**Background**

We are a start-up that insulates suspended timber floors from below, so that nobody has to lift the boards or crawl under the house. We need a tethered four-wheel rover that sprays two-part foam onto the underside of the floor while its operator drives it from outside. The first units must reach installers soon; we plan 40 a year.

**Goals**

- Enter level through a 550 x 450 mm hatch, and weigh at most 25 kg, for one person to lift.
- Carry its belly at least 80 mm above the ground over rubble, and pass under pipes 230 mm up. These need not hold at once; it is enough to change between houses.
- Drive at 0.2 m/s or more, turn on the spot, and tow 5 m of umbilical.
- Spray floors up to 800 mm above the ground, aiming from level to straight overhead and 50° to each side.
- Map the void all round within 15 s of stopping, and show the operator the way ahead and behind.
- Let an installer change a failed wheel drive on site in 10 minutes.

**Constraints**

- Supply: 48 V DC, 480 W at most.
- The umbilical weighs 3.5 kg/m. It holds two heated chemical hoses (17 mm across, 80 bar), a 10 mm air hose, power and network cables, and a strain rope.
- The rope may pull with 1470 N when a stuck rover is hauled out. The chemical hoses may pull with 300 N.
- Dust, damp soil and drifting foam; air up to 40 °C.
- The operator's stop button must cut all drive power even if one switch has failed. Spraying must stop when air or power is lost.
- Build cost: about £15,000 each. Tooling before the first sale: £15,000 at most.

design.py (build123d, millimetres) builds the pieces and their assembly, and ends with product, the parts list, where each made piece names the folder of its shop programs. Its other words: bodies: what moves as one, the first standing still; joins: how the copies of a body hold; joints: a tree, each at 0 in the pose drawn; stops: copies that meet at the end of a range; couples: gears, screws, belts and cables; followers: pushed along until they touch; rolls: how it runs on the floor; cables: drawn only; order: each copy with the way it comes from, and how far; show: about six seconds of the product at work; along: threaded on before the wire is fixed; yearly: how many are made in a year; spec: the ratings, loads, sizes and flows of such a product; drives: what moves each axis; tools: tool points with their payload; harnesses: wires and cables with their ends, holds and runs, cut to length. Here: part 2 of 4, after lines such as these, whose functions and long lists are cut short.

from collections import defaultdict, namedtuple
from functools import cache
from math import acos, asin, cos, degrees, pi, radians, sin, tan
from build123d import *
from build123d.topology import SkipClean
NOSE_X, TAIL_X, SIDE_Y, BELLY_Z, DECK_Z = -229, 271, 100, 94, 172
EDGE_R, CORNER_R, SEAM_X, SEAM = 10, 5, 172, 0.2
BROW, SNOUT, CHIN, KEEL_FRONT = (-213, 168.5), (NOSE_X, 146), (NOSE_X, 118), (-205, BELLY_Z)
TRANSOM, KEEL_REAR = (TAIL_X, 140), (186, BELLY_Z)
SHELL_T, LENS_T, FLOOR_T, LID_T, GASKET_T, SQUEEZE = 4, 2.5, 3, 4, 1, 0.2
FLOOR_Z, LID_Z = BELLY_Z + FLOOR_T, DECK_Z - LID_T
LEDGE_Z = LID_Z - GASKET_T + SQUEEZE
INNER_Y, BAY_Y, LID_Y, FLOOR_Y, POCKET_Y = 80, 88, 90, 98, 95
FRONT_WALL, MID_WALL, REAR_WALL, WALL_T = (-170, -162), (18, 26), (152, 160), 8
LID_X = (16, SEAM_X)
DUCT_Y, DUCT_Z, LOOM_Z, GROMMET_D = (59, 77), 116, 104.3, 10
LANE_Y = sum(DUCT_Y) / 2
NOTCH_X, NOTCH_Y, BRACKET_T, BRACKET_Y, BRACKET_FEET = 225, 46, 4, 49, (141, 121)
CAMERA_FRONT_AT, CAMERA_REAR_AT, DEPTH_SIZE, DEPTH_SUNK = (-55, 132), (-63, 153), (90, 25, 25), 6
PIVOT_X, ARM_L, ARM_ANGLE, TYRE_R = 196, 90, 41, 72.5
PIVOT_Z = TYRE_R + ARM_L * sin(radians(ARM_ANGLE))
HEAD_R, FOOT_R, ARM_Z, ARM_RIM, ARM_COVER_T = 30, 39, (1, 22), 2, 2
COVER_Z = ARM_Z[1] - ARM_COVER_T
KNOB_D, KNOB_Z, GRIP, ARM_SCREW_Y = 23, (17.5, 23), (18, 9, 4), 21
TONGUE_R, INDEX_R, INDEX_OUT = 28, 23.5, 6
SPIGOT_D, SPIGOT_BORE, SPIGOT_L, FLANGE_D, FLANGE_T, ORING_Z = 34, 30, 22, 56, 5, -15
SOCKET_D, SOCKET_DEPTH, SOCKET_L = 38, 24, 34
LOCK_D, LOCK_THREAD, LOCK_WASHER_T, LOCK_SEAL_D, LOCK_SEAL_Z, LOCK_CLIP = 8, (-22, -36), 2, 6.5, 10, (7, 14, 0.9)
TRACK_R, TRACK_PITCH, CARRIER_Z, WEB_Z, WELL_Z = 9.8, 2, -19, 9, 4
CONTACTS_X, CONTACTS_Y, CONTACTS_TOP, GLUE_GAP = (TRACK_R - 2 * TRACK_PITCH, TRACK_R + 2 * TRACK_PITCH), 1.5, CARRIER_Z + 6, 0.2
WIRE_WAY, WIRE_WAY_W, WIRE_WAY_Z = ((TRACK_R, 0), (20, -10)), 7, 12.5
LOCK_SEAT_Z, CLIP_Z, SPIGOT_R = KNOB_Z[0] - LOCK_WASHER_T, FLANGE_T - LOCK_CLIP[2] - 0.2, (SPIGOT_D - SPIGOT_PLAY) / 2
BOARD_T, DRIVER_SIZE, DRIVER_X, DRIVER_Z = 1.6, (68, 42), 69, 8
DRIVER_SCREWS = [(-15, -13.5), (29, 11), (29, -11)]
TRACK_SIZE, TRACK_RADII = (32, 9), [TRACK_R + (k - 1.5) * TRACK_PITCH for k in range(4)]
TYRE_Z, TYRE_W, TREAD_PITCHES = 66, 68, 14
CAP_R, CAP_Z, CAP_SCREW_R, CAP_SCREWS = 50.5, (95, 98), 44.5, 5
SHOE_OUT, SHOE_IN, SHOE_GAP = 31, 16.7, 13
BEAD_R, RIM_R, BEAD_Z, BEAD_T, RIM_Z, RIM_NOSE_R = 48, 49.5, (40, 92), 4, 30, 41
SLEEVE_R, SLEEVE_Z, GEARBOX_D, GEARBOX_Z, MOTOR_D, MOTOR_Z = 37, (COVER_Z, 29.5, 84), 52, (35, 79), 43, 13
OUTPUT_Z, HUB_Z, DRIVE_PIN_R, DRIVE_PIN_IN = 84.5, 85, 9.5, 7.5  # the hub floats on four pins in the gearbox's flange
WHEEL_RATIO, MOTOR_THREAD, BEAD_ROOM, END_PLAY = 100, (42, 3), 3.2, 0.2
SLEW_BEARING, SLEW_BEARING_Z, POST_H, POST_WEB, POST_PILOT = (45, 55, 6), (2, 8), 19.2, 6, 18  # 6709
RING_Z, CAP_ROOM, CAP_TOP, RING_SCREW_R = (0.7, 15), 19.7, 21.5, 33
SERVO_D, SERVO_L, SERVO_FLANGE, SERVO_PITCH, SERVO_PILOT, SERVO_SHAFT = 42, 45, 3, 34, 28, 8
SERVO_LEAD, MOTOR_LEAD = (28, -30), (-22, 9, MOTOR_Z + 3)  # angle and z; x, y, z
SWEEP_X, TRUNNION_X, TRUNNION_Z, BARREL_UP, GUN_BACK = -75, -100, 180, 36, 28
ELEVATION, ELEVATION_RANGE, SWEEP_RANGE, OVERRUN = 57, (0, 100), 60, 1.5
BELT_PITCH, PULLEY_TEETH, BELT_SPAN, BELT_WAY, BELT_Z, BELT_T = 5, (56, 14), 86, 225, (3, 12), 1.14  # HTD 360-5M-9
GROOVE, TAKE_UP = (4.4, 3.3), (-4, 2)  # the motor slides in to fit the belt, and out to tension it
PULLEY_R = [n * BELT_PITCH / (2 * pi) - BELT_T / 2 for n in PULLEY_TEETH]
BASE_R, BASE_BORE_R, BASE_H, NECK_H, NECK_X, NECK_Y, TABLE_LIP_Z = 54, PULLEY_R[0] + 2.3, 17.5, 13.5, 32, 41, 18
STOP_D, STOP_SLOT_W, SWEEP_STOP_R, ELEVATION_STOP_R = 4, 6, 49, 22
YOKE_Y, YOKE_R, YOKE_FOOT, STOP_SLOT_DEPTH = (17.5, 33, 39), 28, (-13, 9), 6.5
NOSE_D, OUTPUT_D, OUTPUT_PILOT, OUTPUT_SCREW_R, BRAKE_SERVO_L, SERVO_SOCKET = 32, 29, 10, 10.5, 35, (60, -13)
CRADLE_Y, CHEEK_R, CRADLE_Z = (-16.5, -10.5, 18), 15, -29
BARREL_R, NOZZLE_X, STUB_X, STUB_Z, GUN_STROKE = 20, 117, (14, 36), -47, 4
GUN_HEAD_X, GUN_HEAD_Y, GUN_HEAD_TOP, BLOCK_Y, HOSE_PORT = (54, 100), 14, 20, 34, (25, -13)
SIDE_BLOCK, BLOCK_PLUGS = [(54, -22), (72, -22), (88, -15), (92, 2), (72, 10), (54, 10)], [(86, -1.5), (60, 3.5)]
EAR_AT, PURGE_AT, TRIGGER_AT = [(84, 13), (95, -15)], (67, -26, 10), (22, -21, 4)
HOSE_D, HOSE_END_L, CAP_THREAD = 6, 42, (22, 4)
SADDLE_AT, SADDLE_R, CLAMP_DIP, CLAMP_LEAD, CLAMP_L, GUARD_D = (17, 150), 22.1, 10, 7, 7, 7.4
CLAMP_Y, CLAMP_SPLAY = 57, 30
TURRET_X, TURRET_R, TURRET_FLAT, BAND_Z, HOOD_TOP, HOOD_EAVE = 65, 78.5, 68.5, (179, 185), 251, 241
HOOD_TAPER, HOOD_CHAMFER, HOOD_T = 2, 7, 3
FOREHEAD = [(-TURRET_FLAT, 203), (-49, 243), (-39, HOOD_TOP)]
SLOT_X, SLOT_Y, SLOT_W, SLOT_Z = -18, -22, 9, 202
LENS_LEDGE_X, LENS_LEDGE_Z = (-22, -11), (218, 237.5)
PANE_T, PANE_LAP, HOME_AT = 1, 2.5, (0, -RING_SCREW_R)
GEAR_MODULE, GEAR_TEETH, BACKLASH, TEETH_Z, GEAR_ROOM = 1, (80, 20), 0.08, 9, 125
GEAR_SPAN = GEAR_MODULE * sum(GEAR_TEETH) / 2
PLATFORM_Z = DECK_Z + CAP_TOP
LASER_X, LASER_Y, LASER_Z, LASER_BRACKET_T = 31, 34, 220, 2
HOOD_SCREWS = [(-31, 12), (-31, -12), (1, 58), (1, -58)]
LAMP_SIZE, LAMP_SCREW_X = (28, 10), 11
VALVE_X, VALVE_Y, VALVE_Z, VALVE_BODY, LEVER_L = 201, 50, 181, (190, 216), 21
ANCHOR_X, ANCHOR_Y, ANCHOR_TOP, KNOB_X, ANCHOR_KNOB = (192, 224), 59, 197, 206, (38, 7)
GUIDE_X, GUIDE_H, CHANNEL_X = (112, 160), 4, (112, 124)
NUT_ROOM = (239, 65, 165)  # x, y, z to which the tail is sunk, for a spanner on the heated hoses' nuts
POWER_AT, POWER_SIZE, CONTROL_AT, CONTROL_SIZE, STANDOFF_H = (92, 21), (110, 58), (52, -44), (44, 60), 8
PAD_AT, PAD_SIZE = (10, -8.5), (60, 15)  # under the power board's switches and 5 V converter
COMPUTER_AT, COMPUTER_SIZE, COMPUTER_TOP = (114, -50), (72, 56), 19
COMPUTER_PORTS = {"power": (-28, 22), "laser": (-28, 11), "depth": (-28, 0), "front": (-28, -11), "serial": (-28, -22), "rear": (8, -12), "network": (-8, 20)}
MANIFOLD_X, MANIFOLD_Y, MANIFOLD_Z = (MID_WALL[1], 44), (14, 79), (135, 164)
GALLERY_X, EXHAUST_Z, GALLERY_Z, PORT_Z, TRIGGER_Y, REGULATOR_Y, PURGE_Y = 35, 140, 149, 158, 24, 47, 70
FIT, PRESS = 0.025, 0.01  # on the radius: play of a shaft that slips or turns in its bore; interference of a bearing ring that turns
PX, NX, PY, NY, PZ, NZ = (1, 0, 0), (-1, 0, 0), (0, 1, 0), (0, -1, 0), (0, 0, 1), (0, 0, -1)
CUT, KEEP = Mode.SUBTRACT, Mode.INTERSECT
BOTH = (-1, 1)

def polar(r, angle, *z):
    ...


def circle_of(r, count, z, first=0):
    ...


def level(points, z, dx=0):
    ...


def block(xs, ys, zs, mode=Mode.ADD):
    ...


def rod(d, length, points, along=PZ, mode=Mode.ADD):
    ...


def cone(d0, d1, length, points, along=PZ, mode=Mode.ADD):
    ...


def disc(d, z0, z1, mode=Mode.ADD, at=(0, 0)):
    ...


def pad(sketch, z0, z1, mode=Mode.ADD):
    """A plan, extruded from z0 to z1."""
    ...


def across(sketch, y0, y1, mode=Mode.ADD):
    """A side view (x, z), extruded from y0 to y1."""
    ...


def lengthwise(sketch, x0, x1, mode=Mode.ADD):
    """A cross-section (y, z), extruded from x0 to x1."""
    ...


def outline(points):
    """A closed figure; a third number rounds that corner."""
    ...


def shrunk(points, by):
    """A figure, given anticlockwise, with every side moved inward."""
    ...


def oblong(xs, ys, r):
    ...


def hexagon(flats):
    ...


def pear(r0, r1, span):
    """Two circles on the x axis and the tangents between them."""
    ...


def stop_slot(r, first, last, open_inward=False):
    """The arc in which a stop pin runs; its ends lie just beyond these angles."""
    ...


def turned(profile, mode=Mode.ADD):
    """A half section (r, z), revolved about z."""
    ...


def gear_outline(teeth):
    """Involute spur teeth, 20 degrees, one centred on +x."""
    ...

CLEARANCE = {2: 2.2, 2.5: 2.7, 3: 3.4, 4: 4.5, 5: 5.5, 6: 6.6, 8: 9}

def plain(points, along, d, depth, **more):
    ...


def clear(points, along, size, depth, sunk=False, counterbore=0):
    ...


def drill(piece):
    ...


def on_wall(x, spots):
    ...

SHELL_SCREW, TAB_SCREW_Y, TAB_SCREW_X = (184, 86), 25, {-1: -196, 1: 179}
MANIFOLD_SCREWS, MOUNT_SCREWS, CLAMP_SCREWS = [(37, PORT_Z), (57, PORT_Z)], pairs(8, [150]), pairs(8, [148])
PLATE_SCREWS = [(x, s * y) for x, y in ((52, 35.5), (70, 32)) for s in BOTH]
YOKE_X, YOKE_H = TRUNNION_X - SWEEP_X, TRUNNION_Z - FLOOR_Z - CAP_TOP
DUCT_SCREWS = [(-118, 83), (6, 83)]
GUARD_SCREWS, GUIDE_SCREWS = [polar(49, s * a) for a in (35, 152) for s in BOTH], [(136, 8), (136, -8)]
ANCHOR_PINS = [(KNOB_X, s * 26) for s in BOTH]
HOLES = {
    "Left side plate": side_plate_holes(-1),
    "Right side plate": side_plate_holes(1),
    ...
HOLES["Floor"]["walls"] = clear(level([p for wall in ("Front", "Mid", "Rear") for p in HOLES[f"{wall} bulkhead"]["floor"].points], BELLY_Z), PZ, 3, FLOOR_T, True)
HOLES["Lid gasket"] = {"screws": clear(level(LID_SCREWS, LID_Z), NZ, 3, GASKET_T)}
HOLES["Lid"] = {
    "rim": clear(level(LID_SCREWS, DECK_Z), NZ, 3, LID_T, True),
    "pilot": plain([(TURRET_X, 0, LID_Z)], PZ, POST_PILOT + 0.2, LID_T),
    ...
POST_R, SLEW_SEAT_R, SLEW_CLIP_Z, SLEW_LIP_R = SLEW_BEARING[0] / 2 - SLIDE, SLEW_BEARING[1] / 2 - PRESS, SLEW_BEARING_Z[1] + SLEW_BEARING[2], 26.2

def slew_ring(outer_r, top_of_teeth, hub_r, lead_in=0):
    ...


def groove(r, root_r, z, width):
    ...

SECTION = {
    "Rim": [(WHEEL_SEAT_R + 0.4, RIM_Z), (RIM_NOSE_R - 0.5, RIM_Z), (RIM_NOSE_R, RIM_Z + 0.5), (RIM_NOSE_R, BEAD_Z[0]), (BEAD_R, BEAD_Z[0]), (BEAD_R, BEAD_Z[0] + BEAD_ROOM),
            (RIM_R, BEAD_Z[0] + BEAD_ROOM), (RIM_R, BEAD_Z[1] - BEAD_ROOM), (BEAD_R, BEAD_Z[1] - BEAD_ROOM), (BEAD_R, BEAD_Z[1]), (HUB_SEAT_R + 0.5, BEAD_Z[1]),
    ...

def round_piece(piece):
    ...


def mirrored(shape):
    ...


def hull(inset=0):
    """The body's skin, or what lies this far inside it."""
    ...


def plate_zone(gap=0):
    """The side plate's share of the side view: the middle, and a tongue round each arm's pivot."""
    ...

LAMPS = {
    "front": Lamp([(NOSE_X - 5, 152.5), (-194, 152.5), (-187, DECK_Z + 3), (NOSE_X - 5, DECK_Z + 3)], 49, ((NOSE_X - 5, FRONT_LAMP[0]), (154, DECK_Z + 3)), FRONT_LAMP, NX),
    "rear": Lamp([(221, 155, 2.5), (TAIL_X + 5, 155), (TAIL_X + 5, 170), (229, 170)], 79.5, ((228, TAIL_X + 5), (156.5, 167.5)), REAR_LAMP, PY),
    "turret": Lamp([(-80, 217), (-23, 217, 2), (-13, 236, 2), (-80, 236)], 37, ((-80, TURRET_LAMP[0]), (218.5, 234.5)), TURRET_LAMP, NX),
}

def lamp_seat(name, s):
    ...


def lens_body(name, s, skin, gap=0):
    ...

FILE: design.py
def lamp_housing(name, s, skin):
    """The walls round a lamp's pocket."""
    (x0, x1), (z0, z1) = LAMPS[name].pocket
    behind = LAMPS[name].faces == NX
    with BuildPart() as part:
        block((x0 - 8 * (not behind), x1 + 6 * behind), (s * (LAMPS[name].inboard - (1 if behind else 3.5)), s * SIDE_Y), (z0 - 1.7, z1 + 3))
        add(skin(1), mode=KEEP)
    return part.part


def lamp_pocket(name, s, skin):
    lamp, seat = LAMPS[name], lamp_seat(name, s)
    add(lamp_housing(name, s, skin))
    add(lens_body(name, s, skin), mode=CUT)
    block(lamp.pocket[0], (s * (lamp.inboard + 1.5), s * SIDE_Y), lamp.pocket[1], CUT)
    extrude(seat * oblong((-5, 5), (-4, 4), 1), -7, mode=CUT)  # room for the board's plug
    rod(1.7, 6, [seat.from_local_coords((w * LAMP_SCREW_X, 0)) for w in BOTH], -seat.z_dir, CUT)


def clear_of_side_plates():
    for s in BOTH:
        across(plate_zone(SEAM), s * (INNER_Y - SEAM), s * (SIDE_Y + 1), CUT)


def lens(name, skin):
    with BuildPart() as part:
        add(lens_body(name, 1, skin, SEAM))
        add(skin(), mode=KEEP)
        if name == "front":
            clear_of_side_plates()
    return part.part


def make_front_right_lens():
    return lens("front", hull)


def make_front_left_lens():
    return mirrored(make_front_right_lens())


def make_rear_right_lens():
    return lens("rear", hull)


def make_rear_left_lens():
    return mirrored(make_rear_right_lens())


def make_turret_right_lens():
    return lens("turret", hood)


def make_turret_left_lens():
    return mirrored(make_turret_right_lens())


CAMERA_SEATS = {-1: Plane((NOSE_X, *CAMERA_FRONT_AT), x_dir=NY, z_dir=NX), 1: Plane((TAIL_X, *CAMERA_REAR_AT), x_dir=PY, z_dir=PX)}
BROW_UP = (Vector(BROW[0], 0, BROW[1]) - Vector(SNOUT[0], 0, SNOUT[1])).normalized()
DEPTH_SEAT = Plane(((BROW[0] + SNOUT[0]) / 2, 0, (BROW[1] + SNOUT[1]) / 2), x_dir=NY, z_dir=Vector(NY).cross(BROW_UP))
WINDOW = (45, 11, 1.5)  # half length, half width, thickness


def camera_pocket(seat):
    extrude(seat.offset(-1) * oblong((-14, 14), (-9, 9), 3), -9)
    extrude(seat * oblong((-13.2, 13.2), (-8.2, 8.2), 5), -3.5, mode=CUT)
    rod(14.4, 24, [seat.origin], -seat.z_dir, CUT)
    rod(1.7, 10, [seat.from_local_coords(p[:2]) for p in HOLES["Camera"]["screws"].points], -seat.z_dir, CUT)


def make_nose_shell():
    with BuildPart() as part:
        add(hull())
        block((NOSE_X, FRONT_WALL[0] - SEAM), (-SIDE_Y, SIDE_Y), (FLOOR_Z, DECK_Z), KEEP)
        add(hull(SHELL_T), mode=CUT)
        block((KEEL_FRONT[0] + 3, 0), (-INNER_Y, INNER_Y), (BELLY_Z, FLOOR_Z + 2), CUT)
        block((KEEL_FRONT[0] - 2, TAB_SCREW_X[-1] + 6), (-TAB_SCREW_Y - 7, TAB_SCREW_Y + 7), (FLOOR_Z, FLOOR_Z + 7))
        for s in BOTH:
            block((-SHELL_SCREW[0] - 6, -SHELL_SCREW[0] + 6), (s * (INNER_Y + 0.5), s * (SIDE_Y - 3)), (PIVOT_Z + TONGUE_R, DECK_Z - 4.5))
            lamp_pocket("front", s, hull)
        clear_of_side_plates()
        camera_pocket(CAMERA_SEATS[-1])
        extrude(DEPTH_SEAT * oblong((-WINDOW[0] - SEAM, WINDOW[0] + SEAM), (-WINDOW[1] - SEAM, WINDOW[1] + SEAM), 6), -WINDOW[2], mode=CUT)
        extrude(DEPTH_SEAT * oblong((2.5 - WINDOW[0], WINDOW[0] - 2.5), (2.5 - WINDOW[1], WINDOW[1] - 2.5), 4), -DEPTH_SUNK, mode=CUT)
        drill("Nose shell")
    return part.part


def make_tail_shell():
    with BuildPart() as room:
        add(hull(SHELL_T))
        block((NOTCH_X + SEAM, TAIL_X), (-NOTCH_Y - 3, NOTCH_Y + 3), (BELLY_Z, DECK_Z), CUT)
        block((SEAM_X, KEEL_REAR[0] + 14), (-TAB_SCREW_Y - 7, TAB_SCREW_Y + 7), (BELLY_Z, FLOOR_Z + 7), CUT)
        for s in BOTH:
            block((SHELL_SCREW[0] - 6, SHELL_SCREW[0] + 6), (s * (INNER_Y + 0.5), s * SIDE_Y), (PIVOT_Z, DECK_Z), CUT)
            block((NOTCH_X - 2, NUT_ROOM[0] + 2), (s * (BRACKET_Y + SEAM), s * (NUT_ROOM[1] + 2)), (NUT_ROOM[2] - 2, DECK_Z), CUT)
            block((NOTCH_X + SEAM, NUT_ROOM[0] + 2), (0, s * NUT_ROOM[1]), (NUT_ROOM[2] - 2, DECK_Z), CUT)
    with BuildPart() as part:
        add(hull())
        block((SEAM_X + SEAM, TAIL_X), (-SIDE_Y, SIDE_Y), (FLOOR_Z, DECK_Z), KEEP)
        add(room.part, mode=CUT)
        sill = [(NOTCH_X + SEAM, BRACKET_FEET[1] + 3), (NOTCH_X + 3, BRACKET_FEET[1] + 2), (NOTCH_X + 3, BELLY_Z)]
        across(outline([*sill, (TAIL_X, BELLY_Z), (TAIL_X, DECK_Z), (NOTCH_X + SEAM, DECK_Z)]), -NOTCH_Y, NOTCH_Y, CUT)  # bay for the umbilical's plugs; its sill laps the bracket
        for s in BOTH:
            block((NOTCH_X + SEAM, NUT_ROOM[0]), (0, s * NUT_ROOM[1]), (NUT_ROOM[2], DECK_Z), CUT)
            lamp_pocket("rear", s, hull)
        clear_of_side_plates()
        camera_pocket(CAMERA_SEATS[1])
        rod(7, SHELL_T, level([(KNOB_X, 0), *ANCHOR_PINS], LID_Z), PZ, CUT)
        drill("Tail shell")
    return part.part


def make_depth_window():
    with BuildPart() as part:
        pad(oblong((-WINDOW[0], WINDOW[0]), (-WINDOW[1], WINDOW[1]), 6), -WINDOW[2], 0)
    return part.part


DEPTH_BACK = DEPTH_SEAT.offset(-DEPTH_SUNK - DEPTH_SIZE[2])
HOLES["Depth mount"] = {
    "camera": clear([tuple(DEPTH_BACK.from_local_coords((p[0], 0, -4))) for p in HOLES["Depth camera"]["mount"].points], tuple(DEPTH_BACK.z_dir), 3, 4),
    "inserts": plain(on_wall(FRONT_WALL[0], MOUNT_SCREWS), NX, 4, 7),
}


def make_depth_mount():
    low, high = (DEPTH_BACK.from_local_coords((0, v, -2)) for v in (-9, 9))
    with BuildPart() as part:
        extrude(DEPTH_BACK * oblong((-29, 29), (-10, 10), 3), -4)
        across(outline([(low.X, low.Z), (FRONT_WALL[0], 138), (FRONT_WALL[0], 158), (high.X + 6, 156), (high.X, high.Z)]), -14, 14)
        drill("Depth mount")
    return part.part


def make_cable_duct():
    x0, x1 = DUCT_SCREWS[0][0] - 6, MID_WALL[0] - 5
    y0, y1 = DUCT_Y[0] - 2, BAY_Y - 0.5
    with BuildPart() as part:
        lengthwise(outline([(y0, FLOOR_Z), (y0 + 2, FLOOR_Z), (y0 + 2, DUCT_Z, 3), (y1, DUCT_Z), (y1, DUCT_Z + 2), (y0, DUCT_Z + 2, 5)]), x0, x1)
        rod(8.5, DUCT_Z - FLOOR_Z, level(DUCT_SCREWS, FLOOR_Z))
        drill("Cable duct")
    return part.part


def make_loom_seal():
    """Shuts a bulkhead's arch round the front loom. Drawn free; the arch squeezes its walls by 18 %."""
    y0, y1, top = DUCT_Y[0] - 1.2, DUCT_Y[1] + 1.2, DUCT_Z + 1.5
    with BuildPart() as part:
        lengthwise(outline([(y0, FLOOR_Z), (y1, FLOOR_Z), (y1, top, 7), (y0, top, 7)]), *MID_WALL)
        rod(7, MID_WALL[1] - MID_WALL[0], [(MID_WALL[0], LANE_Y, LOOM_Z)], PX, CUT)
        block(MID_WALL, (LANE_Y - 0.5, LANE_Y + 0.5), (LOOM_Z, top), CUT)
    return part.part


# ================================================================ height arm
def arm_recess(gap=0):
    return pear(HEAD_R - ARM_RIM - gap, FOOT_R - ARM_RIM - gap, ARM_L)


def make_arm():
    with BuildSketch() as well:
        add(oblong((31, ARM_L), (-23.5, 23.5), 4))
        with Locations((ARM_L, 0)):
            Circle(27)
    with BuildPart() as part:
        pad(pear(HEAD_R, FOOT_R, ARM_L), *ARM_Z)
        chamfer(part.edges().group_by(Axis.Z)[0], 1)
        pad(arm_recess(), COVER_Z, ARM_Z[1], CUT)
        pad(oblong((15, 40), (-17.5, -5.5), 4), WEB_Z, COVER_Z, CUT)  # the wires pass under the knob's cup and beside the index pin
        with BuildSketch(Plane.XY.offset(FLANGE_T)):
            SlotArc(Edge.make_line(*WIRE_WAY), WIRE_WAY_W)
        extrude(amount=WIRE_WAY_Z - FLANGE_T, mode=CUT)
        pad(well.sketch, WELL_Z, COVER_Z, CUT)  # room for driver and motor
        disc(KNOB_D + 0.8, LOCK_SEAT_Z, COVER_Z, CUT)
        for x, y in DRIVER_SCREWS:
            disc(6, WELL_Z, DRIVER_Z, at=(DRIVER_X + x, y))
        disc(FLANGE_D, ARM_Z[0], FLANGE_T, CUT)
        drill("Arm")
    return part.part


def make_arm_cover():
    with BuildSketch() as plate:
        add(arm_recess(SEAM))
        with Locations((ARM_L, 0)):
            Circle(SLEEVE_R + SEAM, mode=CUT)
            Rectangle(48, 2 * FOOT_R, mode=CUT)
        Circle(KNOB_D / 2 + 0.4, mode=CUT)
    with BuildPart() as part:
        pad(plate.sketch, COVER_Z, ARM_Z[1])
        drill("Arm cover")
    return part.part


def make_spigot():
    return round_piece("Spigot")


def make_arm_socket():
    return round_piece("Arm socket")


def make_lock_screw():
    """A 9 mm spanner on the grip's flats tightens it to 6 Nm, which clamps the leg with 3.7 kN."""
    length, width, height = GRIP
    with BuildPart() as part:
        turned(SECTION["Lock screw"])
        with BuildSketch(Plane.XY.offset(KNOB_Z[1])):
            Circle(KNOB_D / 2)
            SlotOverall(length, width, mode=CUT)
        extrude(amount=height, mode=CUT)
        with BuildSketch(Plane.XY.offset(KNOB_Z[1] + height)):
            SlotOverall(length - 5, width - 5)
        extrude(amount=-height / 2, mode=CUT)
    return part.part


def make_contact_carrier():
    """The contact block's slot is open to the rim; the block is pushed against its inner end and set in epoxy."""
    with BuildPart() as part:
        disc(SPIGOT_BORE - 0.5, CARRIER_Z, FLANGE_T)
        disc(LOCK_D + 0.6, CARRIER_Z, FLANGE_T, CUT)
        disc(LOCK_CLIP[1] + 0.6, CLIP_Z - 0.4, FLANGE_T, CUT)
        block((CONTACTS_X[0], SPIGOT_BORE), (-CONTACTS_Y - GLUE_GAP, CONTACTS_Y + GLUE_GAP), (CARRIER_Z, CONTACTS_TOP), CUT)
        block((CONTACTS_X[0], SPIGOT_BORE), (-6, 2.5), (CONTACTS_TOP, FLANGE_T), CUT)  # room for the wires
        drill("Contact carrier")
    return part.part


# ================================================================ wheel
def make_motor_sleeve():
    return round_piece("Motor sleeve")


def make_rim():
    return round_piece("Rim")


def make_hub():
    return round_piece("Hub")


def make_bead_ring():
    with BuildPart() as part:
        disc(2 * CAP_R, BEAD_Z[0] - 2, BEAD_Z[0])
        disc(2 * RIM_NOSE_R + 0.6, BEAD_Z[0] - 2, BEAD_Z[0], CUT)
        drill("Bead ring")
    return part.part


def make_wheel_cover():
    with BuildSketch() as horseshoe:
        add(pear(SHOE_OUT, 2, 43))
        add(pear(SHOE_IN, 2, 24), mode=CUT)
        Rectangle(CAP_R, SHOE_GAP, align=(Align.MIN, Align.CENTER), mode=CUT)
        fillet(horseshoe.vertices().group_by(Axis.X)[-1], 2)
    with BuildPart() as part:
        disc(2 * CAP_R, *CAP_Z)
        pad(horseshoe.sketch, *CAP_Z, CUT)
        drill("Wheel cover")
    return part.part


# Half sections (r, v) of the tyre, from the bead to the crown.
BEAD_V = (BEAD_Z[1] - BEAD_Z[0]) / 2
CARCASS = [(BEAD_R, BEAD_V), (51, BEAD_V), (51.5, 30), (53.5, 32), (58.5, 32, 6), (67, 19, 25), (69, 0)]
LINER = [(BEAD_R, BEAD_V - BEAD_T), (51, BEAD_V - BEAD_T), (56.4, 31.2, 2.2), (64.9, 18.3, 22.8), (66.8, 0)]
LUG_TOPS = [(55.5, 32.7), (56.5, TYRE_W / 2), (59.5, TYRE_W / 2), (64.5, 29), (68.3, 22.5), (71.2, 13), (TYRE_R, 4)]
LUG_ROOTS = [(55.5, 30.7), (57.2, 30.2), (62, 24), (65.2, 17.5), (66.7, 10)]
# Lugs of one pitch on one half: (along the tread, across it), and the radius at which it starts on the sidewall.
LUG_DRAFT, LUG_WAIST = 15, 68  # of the lugs on the crown
LUGS = [
    ([(-7, 21), (0, 18.5), (6, 23.2), (5.5, 36), (-5, 36), (-5.3, 27.5)], 57),
    ([(11, 23.2), (17, 21.8), (21, 25.5), (20, 36), (11, 36)], 58.5),
    ([(-2, 8.5), (3, 6), (11, 12.3), (16, 13.7), (16.5, 18.3), (9, 19.7), (2, 14.8), (-4, 14.2)], None),
    ([(12, 7.2), (18, 4.8), (23, 8.5), (24, 14), (27, 17), (21, 18.8), (19, 11.3), (13.5, 9.8)], None),
    ([(-7, -1), (-2, -2.8), (3, -2), (6.5, 2.8), (1, 2.8), (-5, 4.7)], None),
]


def tyre_body(half):
    with BuildPart() as part:
        turned(half + [(p[0], -p[1], *p[2:]) for p in half[::-1] if p[1]])
    return part.part


@cache
def tyre_outside():
    """The tyre as if it were solid."""
    with BuildPart() as tread:
        add(tyre_body(LUG_TOPS), rotation=(0, 0, 180))
        add(tyre_body(LUG_ROOTS), rotation=(0, 0, 180), mode=CUT)
    lugs = []
    for figure, start in LUGS:
        middle = sum(u for u, _ in figure) / len(figure)
        plan = [(u - middle, v) for u, v in figure]
        with BuildPart() as lug:
            if start:
                lengthwise(outline(plan), start, TYRE_R + 1)
            else:
                loft([Plane.YZ.offset(r) * shrunk(plan, (r - LUG_WAIST) * tan(radians(LUG_DRAFT))) for r in (TYRE_R - 9.5, TYRE_R + 0.2)], ruled=True)
            add(tread.part, mode=KEEP)
        lugs.append(lug.part.rotate(Axis.Z, degrees(middle / TYRE_R) - 0.5, transform=True))
    pitch = 360 / TREAD_PITCHES
    lugs += [lug.rotate(Axis((0, 0, 0), polar(1, pitch / 4 - 0.5, 0)), 180, transform=True) for lug in lugs]
    with SkipClean(), BuildPart() as part:
        add(tyre_body(CARCASS))
        add([lug.rotate(Axis.Z, pitch * k, transform=True) for k in range(TREAD_PITCHES) for lug in lugs], clean=False)
    return part.part


def make_tyre():
    solid = tyre_outside()
    with SkipClean(), BuildPart() as part:
        add(solid, clean=False)
        add(tyre_body(LINER), clean=False, mode=CUT)
    return part.part


def make_tyre_foam():
    with BuildPart() as part:
        add(tyre_body(LINER))
        disc(2 * RIM_R, -TYRE_W, TYRE_W, CUT)
    return part.part


# ================================================================ gimbal
def make_slew_post():
    return round_piece("Slew post")


def belt_grooves(k, z0, z1):
    """HTD 5M grooves."""
    with BuildSketch() as grooves:
        with PolarLocations(PULLEY_R[k], PULLEY_TEETH[k]):
            SlotOverall(*GROOVE)
    pad(grooves.sketch, z0, z1, CUT)


def make_sweep_pulley():
    with BuildPart() as part:
        turned(SECTION["Sweep pulley"])
        belt_grooves(0, *RING_Z)
        drill("Sweep pulley")
    return part.part


def make_turntable():
    return round_piece("Turntable")


def motor_corner(margin):
    """The end of the gimbal base or the motor plate, round the motor's flange."""
    tip = BELT_SPAN + (SERVO_D / 2 + margin) / cos(pi / 4)
    return outline([(0, -NECK_Y), (tip - NECK_Y, -NECK_Y, 6), (tip, 0, 6), (tip - NECK_Y, NECK_Y, 6), (0, NECK_Y)])


def make_gimbal_base():
    """A wall round the belt, open at the top until motor plate and turntable cover it; x points to the motor."""
    with BuildSketch() as plan:
        add(motor_corner(2))
        Circle(BASE_R)
        fillet(plan.vertices().filter_by_position(Axis.X, 1, BASE_R - 1), 8)
    with BuildPart() as part:
        pad(plan.sketch, 0, BASE_H)
        pad(pear(BASE_BORE_R, 15, BELT_SPAN + TAKE_UP[1]), 0, BASE_H, CUT)
        block((0, 2 * BELT_SPAN), (-NECK_Y - SEAM, NECK_Y + SEAM), (NECK_H, BASE_H), CUT)
        block((NECK_X, 2 * BELT_SPAN), (-BASE_R, BASE_R), (NECK_H, BASE_H), CUT)  # the wall ends square beside the motor plate
        pad(stop_slot(SWEEP_STOP_R, 180 - SWEEP_RANGE, 180 + SWEEP_RANGE, open_inward=True), NECK_H - 0.5, BASE_H, CUT)
        drill("Gimbal base")
    return part.part


def make_motor_plate():
    with BuildSketch() as plan:
        add(motor_corner(1))
        Circle(BASE_BORE_R - TAKE_UP[0], mode=CUT)
        with Locations(*[(x - sum(TAKE_UP) / 2, y) for x, y in PLATE_SCREWS]):
            SlotCenterToCenter(TAKE_UP[1] - TAKE_UP[0], CLEARANCE[3], mode=CUT)
    with BuildPart() as part:
        pad(plan.sketch, NECK_H, BASE_H)
        drill("Motor plate")
    return part.part


def make_yoke():
    """An upright beside the gun that holds the elevation servo by its nose; its origin lies on the elevation axis."""
    half, (front, rear), horn = SERVO_D / 2, YOKE_FOOT, polar(YOKE_R, 159)
    back = [(rear, -YOKE_H), (rear - 3, -half), (rear - 3, -10)]
    with BuildSketch() as rib:
        Circle(YOKE_R)
        add(outline([(-YOKE_R - 1, -YOKE_H), *back, (-10, horn[1]), (-YOKE_R - 1, horn[1])]), mode=KEEP)
        add(outline([(front, -YOKE_H), *back, (front, -10)]))
        fillet(rib.vertices().sort_by_distance((front, -half, 0))[0], 8)
    with BuildPart() as part:
        across(rib.sketch, YOKE_Y[0], YOKE_Y[2])
        across(outline([(0, -YOKE_H), back[0], (*back[1], 8), (half, -half, 4), (half, half, 4), (-half, half, 4), horn, (0, 0)]), *YOKE_Y[1:])
        across(stop_slot(ELEVATION_STOP_R, *(270 - a for a in ELEVATION_RANGE[::-1])), YOKE_Y[0], YOKE_Y[0] + STOP_SLOT_DEPTH, CUT)
        drill("Yoke")
    return part.part


def make_cradle():
    """A seat under the gun's stub, and a cheek on the servo's flange; x runs along the barrel, from the elevation axis."""
    seat, toe = STUB_Z + BARREL_UP, STUB_X[1] - GUN_BACK
    sole = [(-CHEEK_R, seat), (-CHEEK_R, CRADLE_Z, 6), (CHEEK_R, CRADLE_Z, 2), (CHEEK_R, seat - 6), (toe + 1, seat)]
    with BuildPart() as part:
        across(outline(sole), CRADLE_Y[0], CRADLE_Y[2])
        block((-CHEEK_R, CHEEK_R), CRADLE_Y[:2], (seat - 6, 0))
        rod(2 * CHEEK_R, CRADLE_Y[1] - CRADLE_Y[0], [(0, CRADLE_Y[0], 0)], PY)
        drill("Cradle")
    return part.part


def clamp_mouth(s):
    """Where a hose enters its jaws, which splay it toward the side plate for a wide loop; z runs on along the hose."""
    x, z = polar(SADDLE_R + HOSE_D / 2, 90 + CLAMP_DIP)
    dx, dz = polar(1, 180 + CLAMP_DIP)
    dipped = Plane((0, 0, 0), x_dir=(0, s, 0), z_dir=(dx, 0, dz)).location
    return Plane(Pos(SADDLE_AT[0] + x, s * CLAMP_Y, SADDLE_AT[1] + z) * Rot(0, 0, -s * CLAMP_SPLAY) * dipped).offset(CLAMP_LEAD)


def make_hose_clamp():
    """A saddle leads both hoses over the lid's edge, into jaws that they snap into from the side, by their spiral guards."""
    wall, under, half = MID_WALL[0], PORT_Z + 5.5, CLAMP_Y + 9
    with BuildPart() as part:
        rod(2 * SADDLE_R, 2 * half, [(SADDLE_AT[0], -half, SADDLE_AT[1])], PY)
        across(outline([(3, under), (wall, under), (wall, LEDGE_Z - 0.5), (LID_X[0] - 0.4, LEDGE_Z - 0.5), (LID_X[0] - 0.4, BAND_Z[0]), (3, BAND_Z[0])]), -SIDE_Y, SIDE_Y, KEEP)
        block((wall - 4, wall), (-14, 14), (CLAMP_SCREWS[0][1] - 5, under))
        for s in BOTH:
            mouth = clamp_mouth(s)
            extrude(mouth * oblong((-7, 6), (-7, 7), 1.5), CLAMP_L)
            rod(GUARD_D, CLAMP_L, [mouth.origin], mouth.z_dir, CUT)
            extrude(mouth * oblong((0, 12), (0.5 - GUARD_D / 2, GUARD_D / 2 - 0.5), 0.5), CLAMP_L, mode=CUT)
        block((-wall, wall), (-SIDE_Y, SIDE_Y), (BAND_Z[0] - 0.7, HOOD_TOP), CUT)  # lower than the turret's skirt
        drill("Hose clamp")
    return part.part


# ================================================================ turret; x from its axis
def make_turret_gear():
    with BuildPart() as part:
        pad(gear_outline(GEAR_TEETH[0]), RING_Z[0], TEETH_Z)
        disc(2 * RING_SCREW_R, RING_Z[0], TEETH_Z, CUT)
        turned(slew_ring(37, TEETH_Z, 38))
        drill("Turret gear")
    return part.part


def make_turret_pinion():
    (_, z0), _, (_, z1), (hub_r, _), (_, z2), _ = SECTION["Turret pinion"]
    with BuildPart() as part:
        pad(gear_outline(GEAR_TEETH[1]), z0, z1)
        disc(2 * hub_r, z1, z2)
        disc(SERVO_SHAFT, z0, z2, CUT)
        drill("Turret pinion")
    return part.part


def turret_plan(inset=0):
    with BuildSketch() as plan:
        Circle(TURRET_R - inset)
        Rectangle(2 * (TURRET_FLAT - inset), 3 * TURRET_R, mode=KEEP)
    return plan.sketch


ROTOR_D, ROTOR_KEY = 8, (7.5, 5)  # the slip ring's driving tongue


def make_turret_base():
    under = DECK_Z + RING_Z[1]
    with BuildPart() as part:
        pad(turret_plan(), *BAND_Z)
        pad(turret_plan(HOOD_T + 0.6), BAND_Z[1], PLATFORM_Z)
        disc(GEAR_ROOM, BAND_Z[0], under, CUT)
        disc(2 * (SLEW_SEAT_R - FIT), DECK_Z + SLEW_CLIP_Z, under)
        disc(2 * SLEW_LIP_R, BAND_Z[0], DECK_Z + CAP_ROOM, CUT)
        with BuildSketch(Plane.XY.offset(PLATFORM_Z)):
            SlotOverall(ROTOR_KEY[0] + 0.2, ROTOR_KEY[1] + 0.2)
        extrude(amount=CAP_ROOM - CAP_TOP, mode=CUT)
        drill("Turret base")
    return part.part


@cache
def hood(inset=0):
    """The turret's skin, or what lies this far inside it."""
    eave_r, low = TURRET_R - HOOD_TAPER - inset, BAND_Z[1] - 10
    foot_r = TURRET_R - inset + HOOD_TAPER * 10 / (HOOD_EAVE - BAND_Z[1])
    chin, brow, crown = FOREHEAD
    side = [(TURRET_FLAT, low), (TURRET_FLAT, HOOD_EAVE, 6), (TURRET_FLAT - 2 * HOOD_CHAMFER, 2 * HOOD_TOP - HOOD_EAVE),
            (2 * crown[0] - brow[0], 2 * crown[1] - brow[1]), (*brow, 12), (*chin, 30), (-TURRET_FLAT, low)]
    with BuildPart() as part:
        turned([(0, low), (foot_r, low), (eave_r, HOOD_EAVE - inset / 3, 8 - inset), (eave_r - HOOD_CHAMFER + inset / 2, HOOD_TOP - inset, 8 - inset), (0, HOOD_TOP - inset)])
        across(shrunk(side, inset), -SIDE_Y, SIDE_Y, KEEP)
    return part.part


# The laser window's outer face: along the roof, down the eave and down the back; corners with their radius
PANE = [(SLOT_X - PANE_LAP, HOOD_TOP), (TURRET_FLAT - HOOD_CHAMFER, HOOD_TOP, 6), (TURRET_FLAT, HOOD_EAVE, 6), (TURRET_FLAT, SLOT_Z - PANE_LAP)]


def pane(gap=0, proud=0):
    view = [(-TURRET_R, BAND_Z[0]), (TURRET_FLAT, BAND_Z[0]), PANE[2], PANE[1], (-TURRET_R, HOOD_TOP)]
    ys = [SLOT_Y + s * (SLOT_W / 2 + PANE_LAP + gap) for s in BOTH]
    with BuildPart() as part:
        across(shrunk(view, -proud), *ys)
        across(shrunk(view, PANE_T), *ys, CUT)
        block((PANE[0][0] - gap, TURRET_R), ys, (PANE[3][1] - gap, HOOD_TOP + 5), KEEP)
    return part.part


def make_laser_window():
    """A clear strip on transfer tape, flush in the hood; it is peeled off and renewed when foam has fouled it."""
    return pane()


def make_turret_hood():
    with BuildPart() as ledges:  # the wall is thicker behind the lenses' tails
        block(LENS_LEDGE_X, (-TURRET_R, TURRET_R), LENS_LEDGE_Z)
        add(hood(1), mode=KEEP)
        add(hood(SHELL_T), mode=CUT)
    with BuildPart() as part:
        add(hood())
        add(hood(HOOD_T), mode=CUT)
        add(ledges.part)
        split(bisect_by=Plane.XY.offset(BAND_Z[1]))
        rod(12, HOOD_TOP - 1 - PLATFORM_Z, level(HOOD_SCREWS, PLATFORM_Z))
        for s in BOTH:
            lamp_pocket("turret", s, hood)
        lengthwise(oblong((SLOT_Y - SLOT_W / 2, SLOT_Y + SLOT_W / 2), (SLOT_Z, HOOD_TOP + 10), 3), SLOT_X, TURRET_R, CUT)  # the laser's plane
        add(pane(SEAM, proud=1), mode=CUT)
        drill("Turret hood")
    return part.part


LASER_BRACKET = (44, 18.5, 241)  # length, foot, top


def make_laser_bracket():
    t, y, z = LASER_BRACKET_T, LASER_Y, PLATFORM_Z
    length, foot, top = LASER_BRACKET
    with BuildPart() as part:
        lengthwise(outline([(y, z, 2 * t), (y + foot, z), (y + foot, z + t), (y + t, z + t, t), (y + t, top), (y, top)]), LASER_X - length / 2, LASER_X + length / 2)
        drill("Laser bracket")
    return part.part


def make_gear_guard():
    """The fixed wall of the turret's labyrinth, open toward the pinion. Each hose slides sideways under a hook."""
    roof, tip = HOSE_D + 0.2, VALVE_Y + HOSE_D / 2
    hook = outline([(43, 0), (tip - roof, 0), (tip - roof, roof, 3), (tip - 1.3, roof), (tip + 0.2, roof - 1.2), (tip + 2.5, roof), (tip + 2.5, roof + 2), (43, roof + 2)])
    with BuildPart() as part:
        disc(89, 0, RING_Z[1] - 1)
        for at in GUARD_SCREWS:
            disc(10.5, 0, 2.5, at=at)
        for s in BOTH:
            extrude(Plane.XZ.rotated((0, 0, s * 90)) * hook, 3, both=True)
        disc(85, 0, RING_Z[1], CUT)
        disc(28, 0, RING_Z[1], CUT, at=(GEAR_SPAN, 0))
        drill("Gear guard")
    return part.part

# ================================================================ hose anchor and air
def make_hose_guide():
    """Holds a hose down where the turret's skirt passes over it. With a flat of the turret turned to it, the hose snaps in from above."""
    with BuildPart() as part:
        pad(oblong(GUIDE_X, (-13, 13), 4), 0, GUIDE_H)
        block(CHANNEL_X, (-6, 6), (0, HOSE_D - 0.3))
        lengthwise(oblong((-HOSE_D / 2 - 0.1, HOSE_D / 2 + 0.1), (-HOSE_D, HOSE_D + 0.2), HOSE_D / 2), *CHANNEL_X, CUT)
        block(CHANNEL_X, (0.4 - HOSE_D / 2, HOSE_D / 2 - 0.4), (0, HOSE_D), CUT)
        block((CHANNEL_X[1], VALVE_BODY[0] - HOSE_END_L - 3), (-HOSE_D / 2 - 0.4, HOSE_D / 2 + 0.4), (0, GUIDE_H), CUT)
        drill("Hose guide")
    return part.part


def make_hose_anchor():
    """A bridge over both valves; its rear wall takes the hoses' pull."""
    with BuildPart() as part:
        pad(oblong(ANCHOR_X, (-ANCHOR_Y, ANCHOR_Y), 3), DECK_Z, ANCHOR_TOP)
        chamfer(part.edges().group_by(Axis.Z)[-1], 1)
        for s in BOTH:
            pad(oblong((ANCHOR_X[0] - 10, VALVE_BODY[1]), sorted((s * (VALVE_Y - 14), s * (ANCHOR_Y + 10))), 4.5), DECK_Z, VALVE_Z + 9, CUT)
            block(ANCHOR_X, (s * (VALVE_Y - 5.5), s * (VALVE_Y + 5.5)), (DECK_Z, VALVE_Z + 5.5), CUT)
        drill("Hose anchor")
    return part.part


def make_anchor_knob():
    r, height = ANCHOR_KNOB[0] / 2, ANCHOR_KNOB[1]
    with BuildPart() as part:
        turned([(0, -38), (2.3, -38), (3, -37.3), (3, 0), (9, 0), (9, 1.5), (r, 1.5), (r, height - 1), (r - 1, height), (0, height)])
        rod(7, height, circle_of(r + 2, 12, 0), PZ, CUT)
    return part.part


def make_air_manifold():
    with BuildPart() as part:
        block(MANIFOLD_X, MANIFOLD_Y, MANIFOLD_Z)
        drill("Air manifold")
    return part.part


# ================================================================ bare boards
def board(piece, size):
    with BuildPart() as part:
        pad(oblong((-size[0] / 2, size[0] / 2), (-size[1] / 2, size[1] / 2), 2), 0, BOARD_T)
        drill(piece)
    return part.part


def make_power_board():
    return board("Power board", POWER_SIZE)


def make_control_board():
    return board("Control board", CONTROL_SIZE)


def make_driver_board():
    return board("Driver board", DRIVER_SIZE)


def make_lamp_board():
    return board("Lamp board", LAMP_SIZE)


def make_track_board():
    with BuildPart() as part:
        disc(TRACK_SIZE[0], 0, BOARD_T)
        disc(TRACK_SIZE[1], 0, BOARD_T, CUT)
        drill("Track board")
    return part.part


# ================================================================ bought units
SUN_Z = (GEARBOX_Z[0] + MOTOR_THREAD[1] + 1, GEARBOX_Z[0] + 12)


def make_wheel_motor():
    with BuildPart() as part:
        turned([(0, MOTOR_Z), (MOTOR_D / 2 - 1, MOTOR_Z), (MOTOR_D / 2, MOTOR_Z + 1), (MOTOR_D / 2, GEARBOX_Z[0]), (0, GEARBOX_Z[0])])
        x, y, z = MOTOR_LEAD
        block((x, x + 9), (y - 5.5, y + 5.5), (z - 1.5, z + 1.5))  # the leads' outlet
        disc(MOTOR_THREAD[0], GEARBOX_Z[0], SUN_Z[0] - 1)
        disc(25, MOTOR_Z + 5, GEARBOX_Z[0] - 3, CUT)
        disc(5.05, MOTOR_Z, SUN_Z[0], CUT)
    return part.part


def make_wheel_rotor():
    """The shaft's rear end lies open in the motor's back, and stands on the anvil while the sun pinion is pressed on."""
    with BuildPart() as part:
        disc(5, MOTOR_Z, SUN_Z[1])
        disc(24, MOTOR_Z + 5.5, GEARBOX_Z[0] - 3.1)
    return part.part


def make_wheel_gearbox():
    z0, z1 = GEARBOX_Z
    with BuildPart() as part:
        turned([(21, z0), (GEARBOX_D / 2, z0), (GEARBOX_D / 2, z1 - 0.6), (GEARBOX_D / 2 - 0.6, z1), (16 - FIT, z1), (16 - FIT, z1 + 3), (14, z1 + 3), (14, z1 - 12), (21, z1 - 12)])
        drill("Wheel gearbox")
    return part.part


def make_gearbox_output():
    """The planet stages and the output flange."""
    z0, z1 = SUN_Z[0], GEARBOX_Z[1]
    with BuildPart() as part:
        turned([(5, z0), (20.5, z0), (20.5, z1 - 12.1), (14 - FIT, z1 - 12.1), (14 - FIT, OUTPUT_Z), (0, OUTPUT_Z), (0, SUN_Z[1] + 0.5), (5, SUN_Z[1] + 0.5)])
        drill("Gearbox output")
    return part.part


def servo_case():
    """A brushless gearmotor with its driver and encoder; the mounting face is z = 0."""
    half = SERVO_D / 2
    with BuildPart() as part:
        turned([(0, -SERVO_L), (half - 1, -SERVO_L), (half, 1 - SERVO_L), (half, -21), (half - 1, -20), (half - 1, 0), (SERVO_PILOT / 2 - FIT, 0), (SERVO_PILOT / 2 - FIT, 1.6), (SERVO_PILOT / 2 - 0.4, 2), (0, 2)])
        pad(oblong((-half, half), (-half, half), 4), -SERVO_FLANGE, 0)
        rod(7, 4, [polar(half - 2, *SERVO_LEAD)], polar(1, SERVO_LEAD[0], 0))  # cable gland
        disc(16, -12, 2, CUT)
        disc(30, -18, -12, CUT)
        drill("Servo")
    return part.part


def servo_output(length):
    """With a flatted shaft of this length."""
    with BuildPart() as part:
        disc(29, -17.9, -12.1)
        disc(16 - 2 * FIT, -12.1, 2.5)
        disc(SERVO_SHAFT - 0.02, 2.5, length)
        block((3.5, 5), (-5, 5), (4, length), CUT)
    return part.part


NOSE_L = YOKE_Y[2] - YOKE_Y[0] - 0.5


def make_elevation_servo():
    """Motor, brake and driver lie behind the mounting face, z = 0; the nose holds the gears and a crossed roller bearing."""
    half, r = SERVO_D / 2, NOSE_D / 2 - FIT
    with BuildPart() as part:
        turned([(0, -BRAKE_SERVO_L), (half - 2, -BRAKE_SERVO_L), (half - 1, 1 - BRAKE_SERVO_L), (half - 1, 0), (r, 0), (r, NOSE_L - 0.5), (r - 0.5, NOSE_L), (0, NOSE_L)])
        pad(oblong((-half, half), (-half, half), 4), -SERVO_FLANGE, 0)
        rod(8, 3, [polar(half - 2, *SERVO_SOCKET)], polar(1, SERVO_SOCKET[0], 0))
        disc(OUTPUT_D, NOSE_L - 7, NOSE_L, CUT)
        disc(20, NOSE_L - 12, NOSE_L, CUT)
        disc(26, NOSE_L - 17, NOSE_L - 12, CUT)
        drill("Servo")
    return part.part


def make_elevation_servo_output():
    face = YOKE_Y[2] + CRADLE_Y[0]
    with BuildPart() as part:
        disc(25, NOSE_L - 16.9, NOSE_L - 12.05)
        disc(20 - 2 * FIT, NOSE_L - 12.05, NOSE_L)
        disc(OUTPUT_D - 2 * FIT, NOSE_L - 6.95, face)
        disc(OUTPUT_PILOT - 2 * FIT, face, face + 3)
        chamfer(part.edges().group_by(Axis.Z)[-1], 0.5)
        drill("Elevation servo output")
    return part.part


def make_motor_pulley():
    z0, z1 = BELT_Z[0] - 0.5, BELT_Z[1] + 0.5
    with BuildPart() as part:
        disc(2 * PULLEY_R[1], z0, z1)
        belt_grooves(1, z0, z1)
        disc(26, z0 - 1, z0)
        disc(26, z1, z1 + 1)
        disc(SERVO_SHAFT, z0 - 1, z1 + 1, CUT)
        drill("Motor pulley")
    return part.part


def make_belt():
    """Its back; the teeth are left off"""
    with BuildPart() as part:
        pad(pear(PULLEY_R[0] + BELT_T, PULLEY_R[1] + BELT_T, BELT_SPAN), *BELT_Z)
        pad(pear(*PULLEY_R, BELT_SPAN), *BELT_Z, CUT)
    return part.part


MIX_X = 80  # where the side seals meet the mixing chamber


def make_gun_body():
    """The air cylinder and the stub of its handle; x runs along the barrel."""
    with BuildPart() as part:
        revolve(outline([(-25, 0), (-25, 6), (-23, 6), (-23, 16), (-19, BARREL_R), (40.5, BARREL_R), (40.5, BARREL_R + 0.4), (42, BARREL_R + 0.4), (42, BARREL_R - 1), (GUN_HEAD_X[0], BARREL_R - 1), (GUN_HEAD_X[0], 0)]), Axis.X)
        across(outline([(STUB_X[0], -10), (STUB_X[0], STUB_Z, 4), (STUB_X[1], STUB_Z), (STUB_X[1], -10)]), -10, 10)
        for z in (-30, -40):
            for s in BOTH:
                block(STUB_X, (s * 9.2, s * 10), (z, z + 1.5), CUT)
        rod(9, 5, [TRIGGER_AT], PY)
        rod(3, 58, [(-17, *polar(BARREL_R - 0.7, 90 + s * 35)) for s in BOTH], PX)  # ribs over the air ways
        rod(30, 10 + GUN_STROKE, [(4, 0, 0)], PX, CUT)
        rod(10, GUN_HEAD_X[0], [(4, 0, 0)], PX, CUT)
        rod(2.5, 12, [TRIGGER_AT], PY, CUT)
        rod(2.5, 6, [(TRIGGER_AT[0] + 1, -10, TRIGGER_AT[2])], NX, CUT)
        drill("Gun body")
    return part.part


def make_gun_head():
    """The fluid housing with its two side blocks."""
    x0, x1 = GUN_HEAD_X
    with BuildPart() as side_blocks:
        across(outline(SIDE_BLOCK), -BLOCK_Y, BLOCK_Y)
        chamfer(side_blocks.edges().filter_by(Axis.Y, reverse=True), 2)
    with BuildPart() as part:
        across(outline([(x0, -21), (x1, -19, 4), (x1, 17), (x1 - 10, GUN_HEAD_TOP), (x0 + 12, GUN_HEAD_TOP), (x0, 19)]), -GUN_HEAD_Y, GUN_HEAD_Y)
        add(side_blocks.part)
        rod(9.6, 2 * GUN_HEAD_Y + 10, [(x, -GUN_HEAD_Y - 5, z) for x, z in EAR_AT], PY)
        extrude(Plane((73, 0, GUN_HEAD_TOP)) * hexagon(7), 3)  # grease nipple
        rod(4, 6, [(73, 0, GUN_HEAD_TOP)])
        for s in BOTH:
            plugs = [(x, s * (BLOCK_Y + 0.8), z) for x, z in BLOCK_PLUGS]
            rod(4, 2, plugs, (0, -s, 0))
            rod(1.8, 1.5, plugs, (0, -s, 0), CUT)
        rod(*CAP_THREAD, [(x1, 0, 0)], PX)
        rod(10, NOZZLE_X - x0, [(x0, 0, 0)], PX, CUT)
        for s in BOTH:
            port = Vector(MIX_X, s * HOSE_PORT[0], HOSE_PORT[1])
            rod(3, MIX_X + 2 - x0, [(x0, port.Y, port.Z)], PX, CUT)
            rod(2, -port.Z + 1, [port], PZ, CUT)
            rod(1.6, HOSE_PORT[0], [(MIX_X, 0, 0)], (0, s, 0), CUT)
        rod(2, 7.5, [PURGE_AT], NZ, CUT)
        purge = Vector(*PURGE_AT[:2], 3.5)
        way = Vector(MIX_X + GUN_STROKE, 0, 7.5) - purge
        rod(1.5, way.length, [purge], way, CUT)
        rod(1.8, 8.5, [(MIX_X + GUN_STROKE, 0, 0)], PZ, CUT)
        rod(11.6, 1.4, [(MIX_X + GUN_STROKE - 0.7, 0, 0)], PX, CUT)  # purge air reaches the chamber when it is shut
        drill("Gun head")
    return part.part


def make_air_cap():
    x = GUN_HEAD_X[1]
    with BuildPart() as part:
        revolve(outline([(x, 5), (x, 16), (x + 6, 16), (x + 8, 14), (x + 8, 11), (x + 11, 11), (x + 14, 7), (x + 14, 2.5), (x + 8, 2.5), (x + 8, 5)]), Axis.X)
        rod(4, 8, [(x, *polar(17, 36 * k)) for k in range(10)], PX, CUT)
        rod(CAP_THREAD[0], CAP_THREAD[1] + 0.6, [(x, 0, 0)], PX, CUT)
    return part.part


def make_gun_piston():
    """Piston, rod and mixing chamber, drawn back to spray."""
    x = GUN_HEAD_X[1] + 8 - GUN_STROKE
    with BuildPart() as part:
        revolve(outline([(4, 0), (4, 15 - FIT), (14, 15 - FIT), (14, 5 - FIT), (x, 5 - FIT), (x, 2.4), (NOZZLE_X - 1, 2.4), (NOZZLE_X, 1.6), (NOZZLE_X, 0)]), Axis.X)
        rod(2, NOZZLE_X - MIX_X + 1.5, [(NOZZLE_X, 0, 0)], NX, CUT)
        rod(1.6, 10, [(MIX_X, -5, 0)], PY, CUT)
    return part.part


def make_hose_end():
    """Adaptor M10 x 1, swivel nut and crimped ferrule. The hose comes made up and tested; its ends are listed apart"""
    crimps = [p for z in (29, 35) for p in groove(4.5, 4.2, z, 1.5)]
    with BuildPart() as part:
        turned([(1.5, -5), (5, -5), (5, 21), (3.5, 23), (3.5, 25), (4.5, 25), *crimps, (4.5, HOSE_END_L - 1), (3.6, HOSE_END_L), (1.5, HOSE_END_L)])
        pad(hexagon(12), 0, 7)
        pad(hexagon(12), 10, 19)
    return part.part


def air_elbow(stem, tube, reach, rise=0):
    """A swivelling push-in elbow, M5; the tube leaves toward +x."""
    with BuildPart() as part:
        disc(5, -3.5, 0)
        pad(hexagon(8), 0, max(stem - 7, 1))
        disc(7.6, 0, stem)
        with Locations((0, 0, stem)):
            Sphere(tube / 2 + 2, rotation=(90, 0, 0))
        way = (cos(radians(rise)), 0, sin(radians(rise)))
        rod(tube + 2.6, reach, [(0, 0, stem)], way)
        rod(tube - 1.5, reach, [(0, 0, stem)], way, CUT)
        disc(2.2, -3.5, stem + 0.5, CUT)
    return part.part


def make_ball_valve():
    x0, x1 = (x - VALVE_X for x in VALVE_BODY)
    with BuildPart() as part:
        lengthwise(oblong((-10, 10), (-9, 9), 1.5), x0, x1)
        rod(10, 10, [(x1, 0, 0)], PX)
        lengthwise(hexagon(16), x1 + 10, x1 + 21)  # the heated hose's swivel nut and ferrule
        rod(15, 24, [(x1 + 21, 0, 0)], PX)
        rod(3, x1 + 45 - x0, [(x0, 0, 0)], PX, CUT)
        rod(7, 16, [(0, -6, 0)], PY, CUT)
        rod(8.6, 2, [(0, 6, 0)], PY, CUT)
        drill("Ball valve")
    return part.part


def make_valve_lever():
    with BuildPart() as part:
        rod(7 - 2 * FIT, 17, [(0, -5.95, 0)], PY)
        rod(8.5, 1.9, [(0, 6.05, 0)], PY)
        across(Rot(0, 0, 180) * pear(6.5, 3, LEVER_L - 3), 10.5, 14.5)
        across(Rot(0, 0, 180) * pear(4.7, 1.4, LEVER_L - 3), 13.7, 14.5, CUT)
        rod(4.5, 1.4, [(0, 13.7, 0)], PY)
        rod(3, 8, [(-4, 0, 0)], PX, CUT)
    return part.part


def make_air_valve():
    """Without current it joins its outlet to the exhaust; the poppet is left off"""
    with BuildPart() as part:
        block((0, 15), (-8, 8), MANIFOLD_Z)
        pad(oblong((0.5, 14.5), (-7.5, 7.5), 3), MANIFOLD_Z[0] - 15, MANIFOLD_Z[0])
        rod(2.5, 5, [(0, 0, z) for z in (EXHAUST_Z, GALLERY_Z, PORT_Z)], PX, CUT)
        disc(2, EXHAUST_Z, PORT_Z, CUT, at=(3.5, 0))
        drill("Air valve")
    return part.part


def make_silencer():
    with BuildPart() as part:
        disc(5, -3.5, 0)
        pad(hexagon(8), 0, 12)
        cone(7.5, 6, 5, [(0, 0, 12)])  # sintered bronze
        disc(2.5, -3.5, 15, CUT)
    return part.part


def make_brake_resistor():
    """TO-247; the floor is its heat sink."""
    with BuildPart() as part:
        block((-5.5, 15.5), (-8, 8), (0, 5))
        drill("Brake resistor")
    return part.part


def make_thermal_pad():
    """Soft silicone, as the power board squeezes it against the floor."""
    with BuildPart() as part:
        Box(*PAD_SIZE, STANDOFF_H - FLOOR_T, align=(Align.CENTER, Align.CENTER, Align.MIN))
    return part.part


def stem_unit(d, length, bore=0):
    """An air unit that screws in by an M5 stem."""
    with BuildPart() as part:
        disc(5, -4, 0)
        pad(hexagon(d - 2), 0, 5)
        turned([(0, 5), (d / 2, 5), (d / 2, length - 8), (5, length - 6), (5, length), (0, length)])
        if bore:
            disc(bore, -4, length, CUT)
    return part.part


def panel_fitting(thread, flange, outside, inside, bore=0):
    """Its flange bears on z = 0, and its thread passes through the panel toward -z."""
    with BuildPart() as part:
        disc(thread, -inside, outside)
        pad(hexagon(flange), 0, 3)
        if bore:
            disc(bore, -inside, outside, CUT)
    return part.part


def nut(thread, flats, height):
    with BuildPart() as part:
        pad(hexagon(flats), 0, height)
        disc(thread, 0, height, CUT)
    return part.part


TETHER_PLUG_L = 42


def make_tether_plug():
    with BuildPart() as part:
        turned([(8.5, 3.5), (10.5, 3.5), (10.5, 17), (9, 18), (9, 32), (5, TETHER_PLUG_L), (0, TETHER_PLUG_L), (0, 11), (8.5, 11)])
        rod(2, 13, circle_of(11, 12, 3.5), PZ, CUT)
    return part.part


def make_eye_bolt():
    with BuildPart() as part:
        disc(8, -13, 0)
        disc(18, 0, 6)
        with Locations((0, 0, 16.5)):
            Torus(11, 3.5, rotation=(90, 0, 0))
    return part.part


def make_camera():
    with BuildPart() as part:
        turned([(0, -22), (7, -22), (7, -1), (5, -1), (3, -0.2), (0, 0)])
        pad(oblong((-13, 13), (-8, 8), 5), -3.5, -2)
        drill("Camera")
    return part.part


def make_depth_camera():
    length, width, depth = DEPTH_SIZE
    with BuildPart() as part:
        pad(oblong((-length / 2, length / 2), (-width / 2, width / 2), 10), -DEPTH_SUNK - depth, -DEPTH_SUNK)
        rod(9, 1, [(x, 0, -DEPTH_SUNK) for x in (-32, -17, 11, 32)], NZ, CUT)
        drill("Depth camera")
    return part.part


def make_laser_scanner():
    with BuildPart() as part:
        across(oblong((LASER_X - 25, LASER_X + 25), (LASER_Z - 25, LASER_Z + 25), 6), LASER_Y - 41, LASER_Y)
        cone(43, 38, 29, [(LASER_X, LASER_Y - 41, LASER_Z)], NY)
        drill("Laser scanner")
    return part.part


def make_computer():
    """Heat spreader, module and carrier board, with upright latching sockets."""
    length, width = COMPUTER_SIZE
    with BuildPart() as part:
        pad(oblong((-length / 2, length / 2), (-width / 2, width / 2), 3), 0, 6)
        block((-26, 26), (-22, 22), (6, 13))
        pad(oblong((-length / 2, length / 2), (-width / 2, width / 2), 3), 13, 14.6)
        for x, y in COMPUTER_PORTS.values():
            block((x - 2.5, x + 2.5), (y - 4.2, y + 4.2), (14.6, COMPUTER_TOP))
        drill("Computer")
    return part.part


def make_slip_ring():
    with BuildPart() as part:
        disc(12.5, -14, POST_WEB)
        pad(oblong((-15, 15), (-7, 7), 5), POST_WEB, POST_WEB + 2)
        disc(ROTOR_D + 0.05, -8, POST_WEB + 2, CUT)
        disc(10, -8, 0, CUT)
        drill("Slip ring")
    return part.part


def make_slip_ring_rotor():
    with BuildPart() as part:
        disc(9.8, -7.95, -0.05)
        disc(ROTOR_D, -1, POST_H - 1)
        with BuildSketch(Plane.XY.offset(POST_H - 1)):
            SlotOverall(*ROTOR_KEY)
        extrude(amount=CAP_TOP - POST_H + 1)
    return part.part


def make_spring_contacts():
    """As fitted, with its plungers pressed in by 1.5. That of GND is 1 longer, so it makes first and breaks last."""
    tips = BOARD_T - SOCKET_DEPTH
    with BuildPart() as part:
        block(CONTACTS_X, (-CONTACTS_Y, CONTACTS_Y), (CARRIER_Z, CONTACTS_TOP))
        rod(1, CARRIER_Z + 8 - tips, [(r, 0, tips) for r in TRACK_RADII])
    return part.part


def make_tie_mount():
    with BuildPart() as part:
        pad(oblong((-6, 6), (-6, 6), 1), 0, 1)
        block((-4, 4), (-2.5, 2.5), (1, 3.5))
        block((-2, 2), (-2.5, 2.5), (1, 2.4), CUT)
    return part.part


def make_home_magnet():
    with BuildPart() as part:
        disc(6, 0, 3)
    return part.part


def make_vent_plug():
    with BuildPart() as part:
        disc(3.1, 0, 3)
    return part.part


def grommet(bore):
    r = GROMMET_D / 2
    with BuildPart() as part:
        turned([(bore / 2, -1.5), (r + 1.5, -1.5), (r + 1.5, 0), (r, 0), (r, WALL_T), (r + 1, WALL_T), (r, WALL_T + 1.5), (bore / 2, WALL_T + 1.5)])
    return part.part


# ================================================================ standard parts
def ring(bore, outside, width, z=0):
    with BuildPart() as part:
        disc(outside, z, z + width)
        disc(bore, z, z + width, CUT)
    return part.part
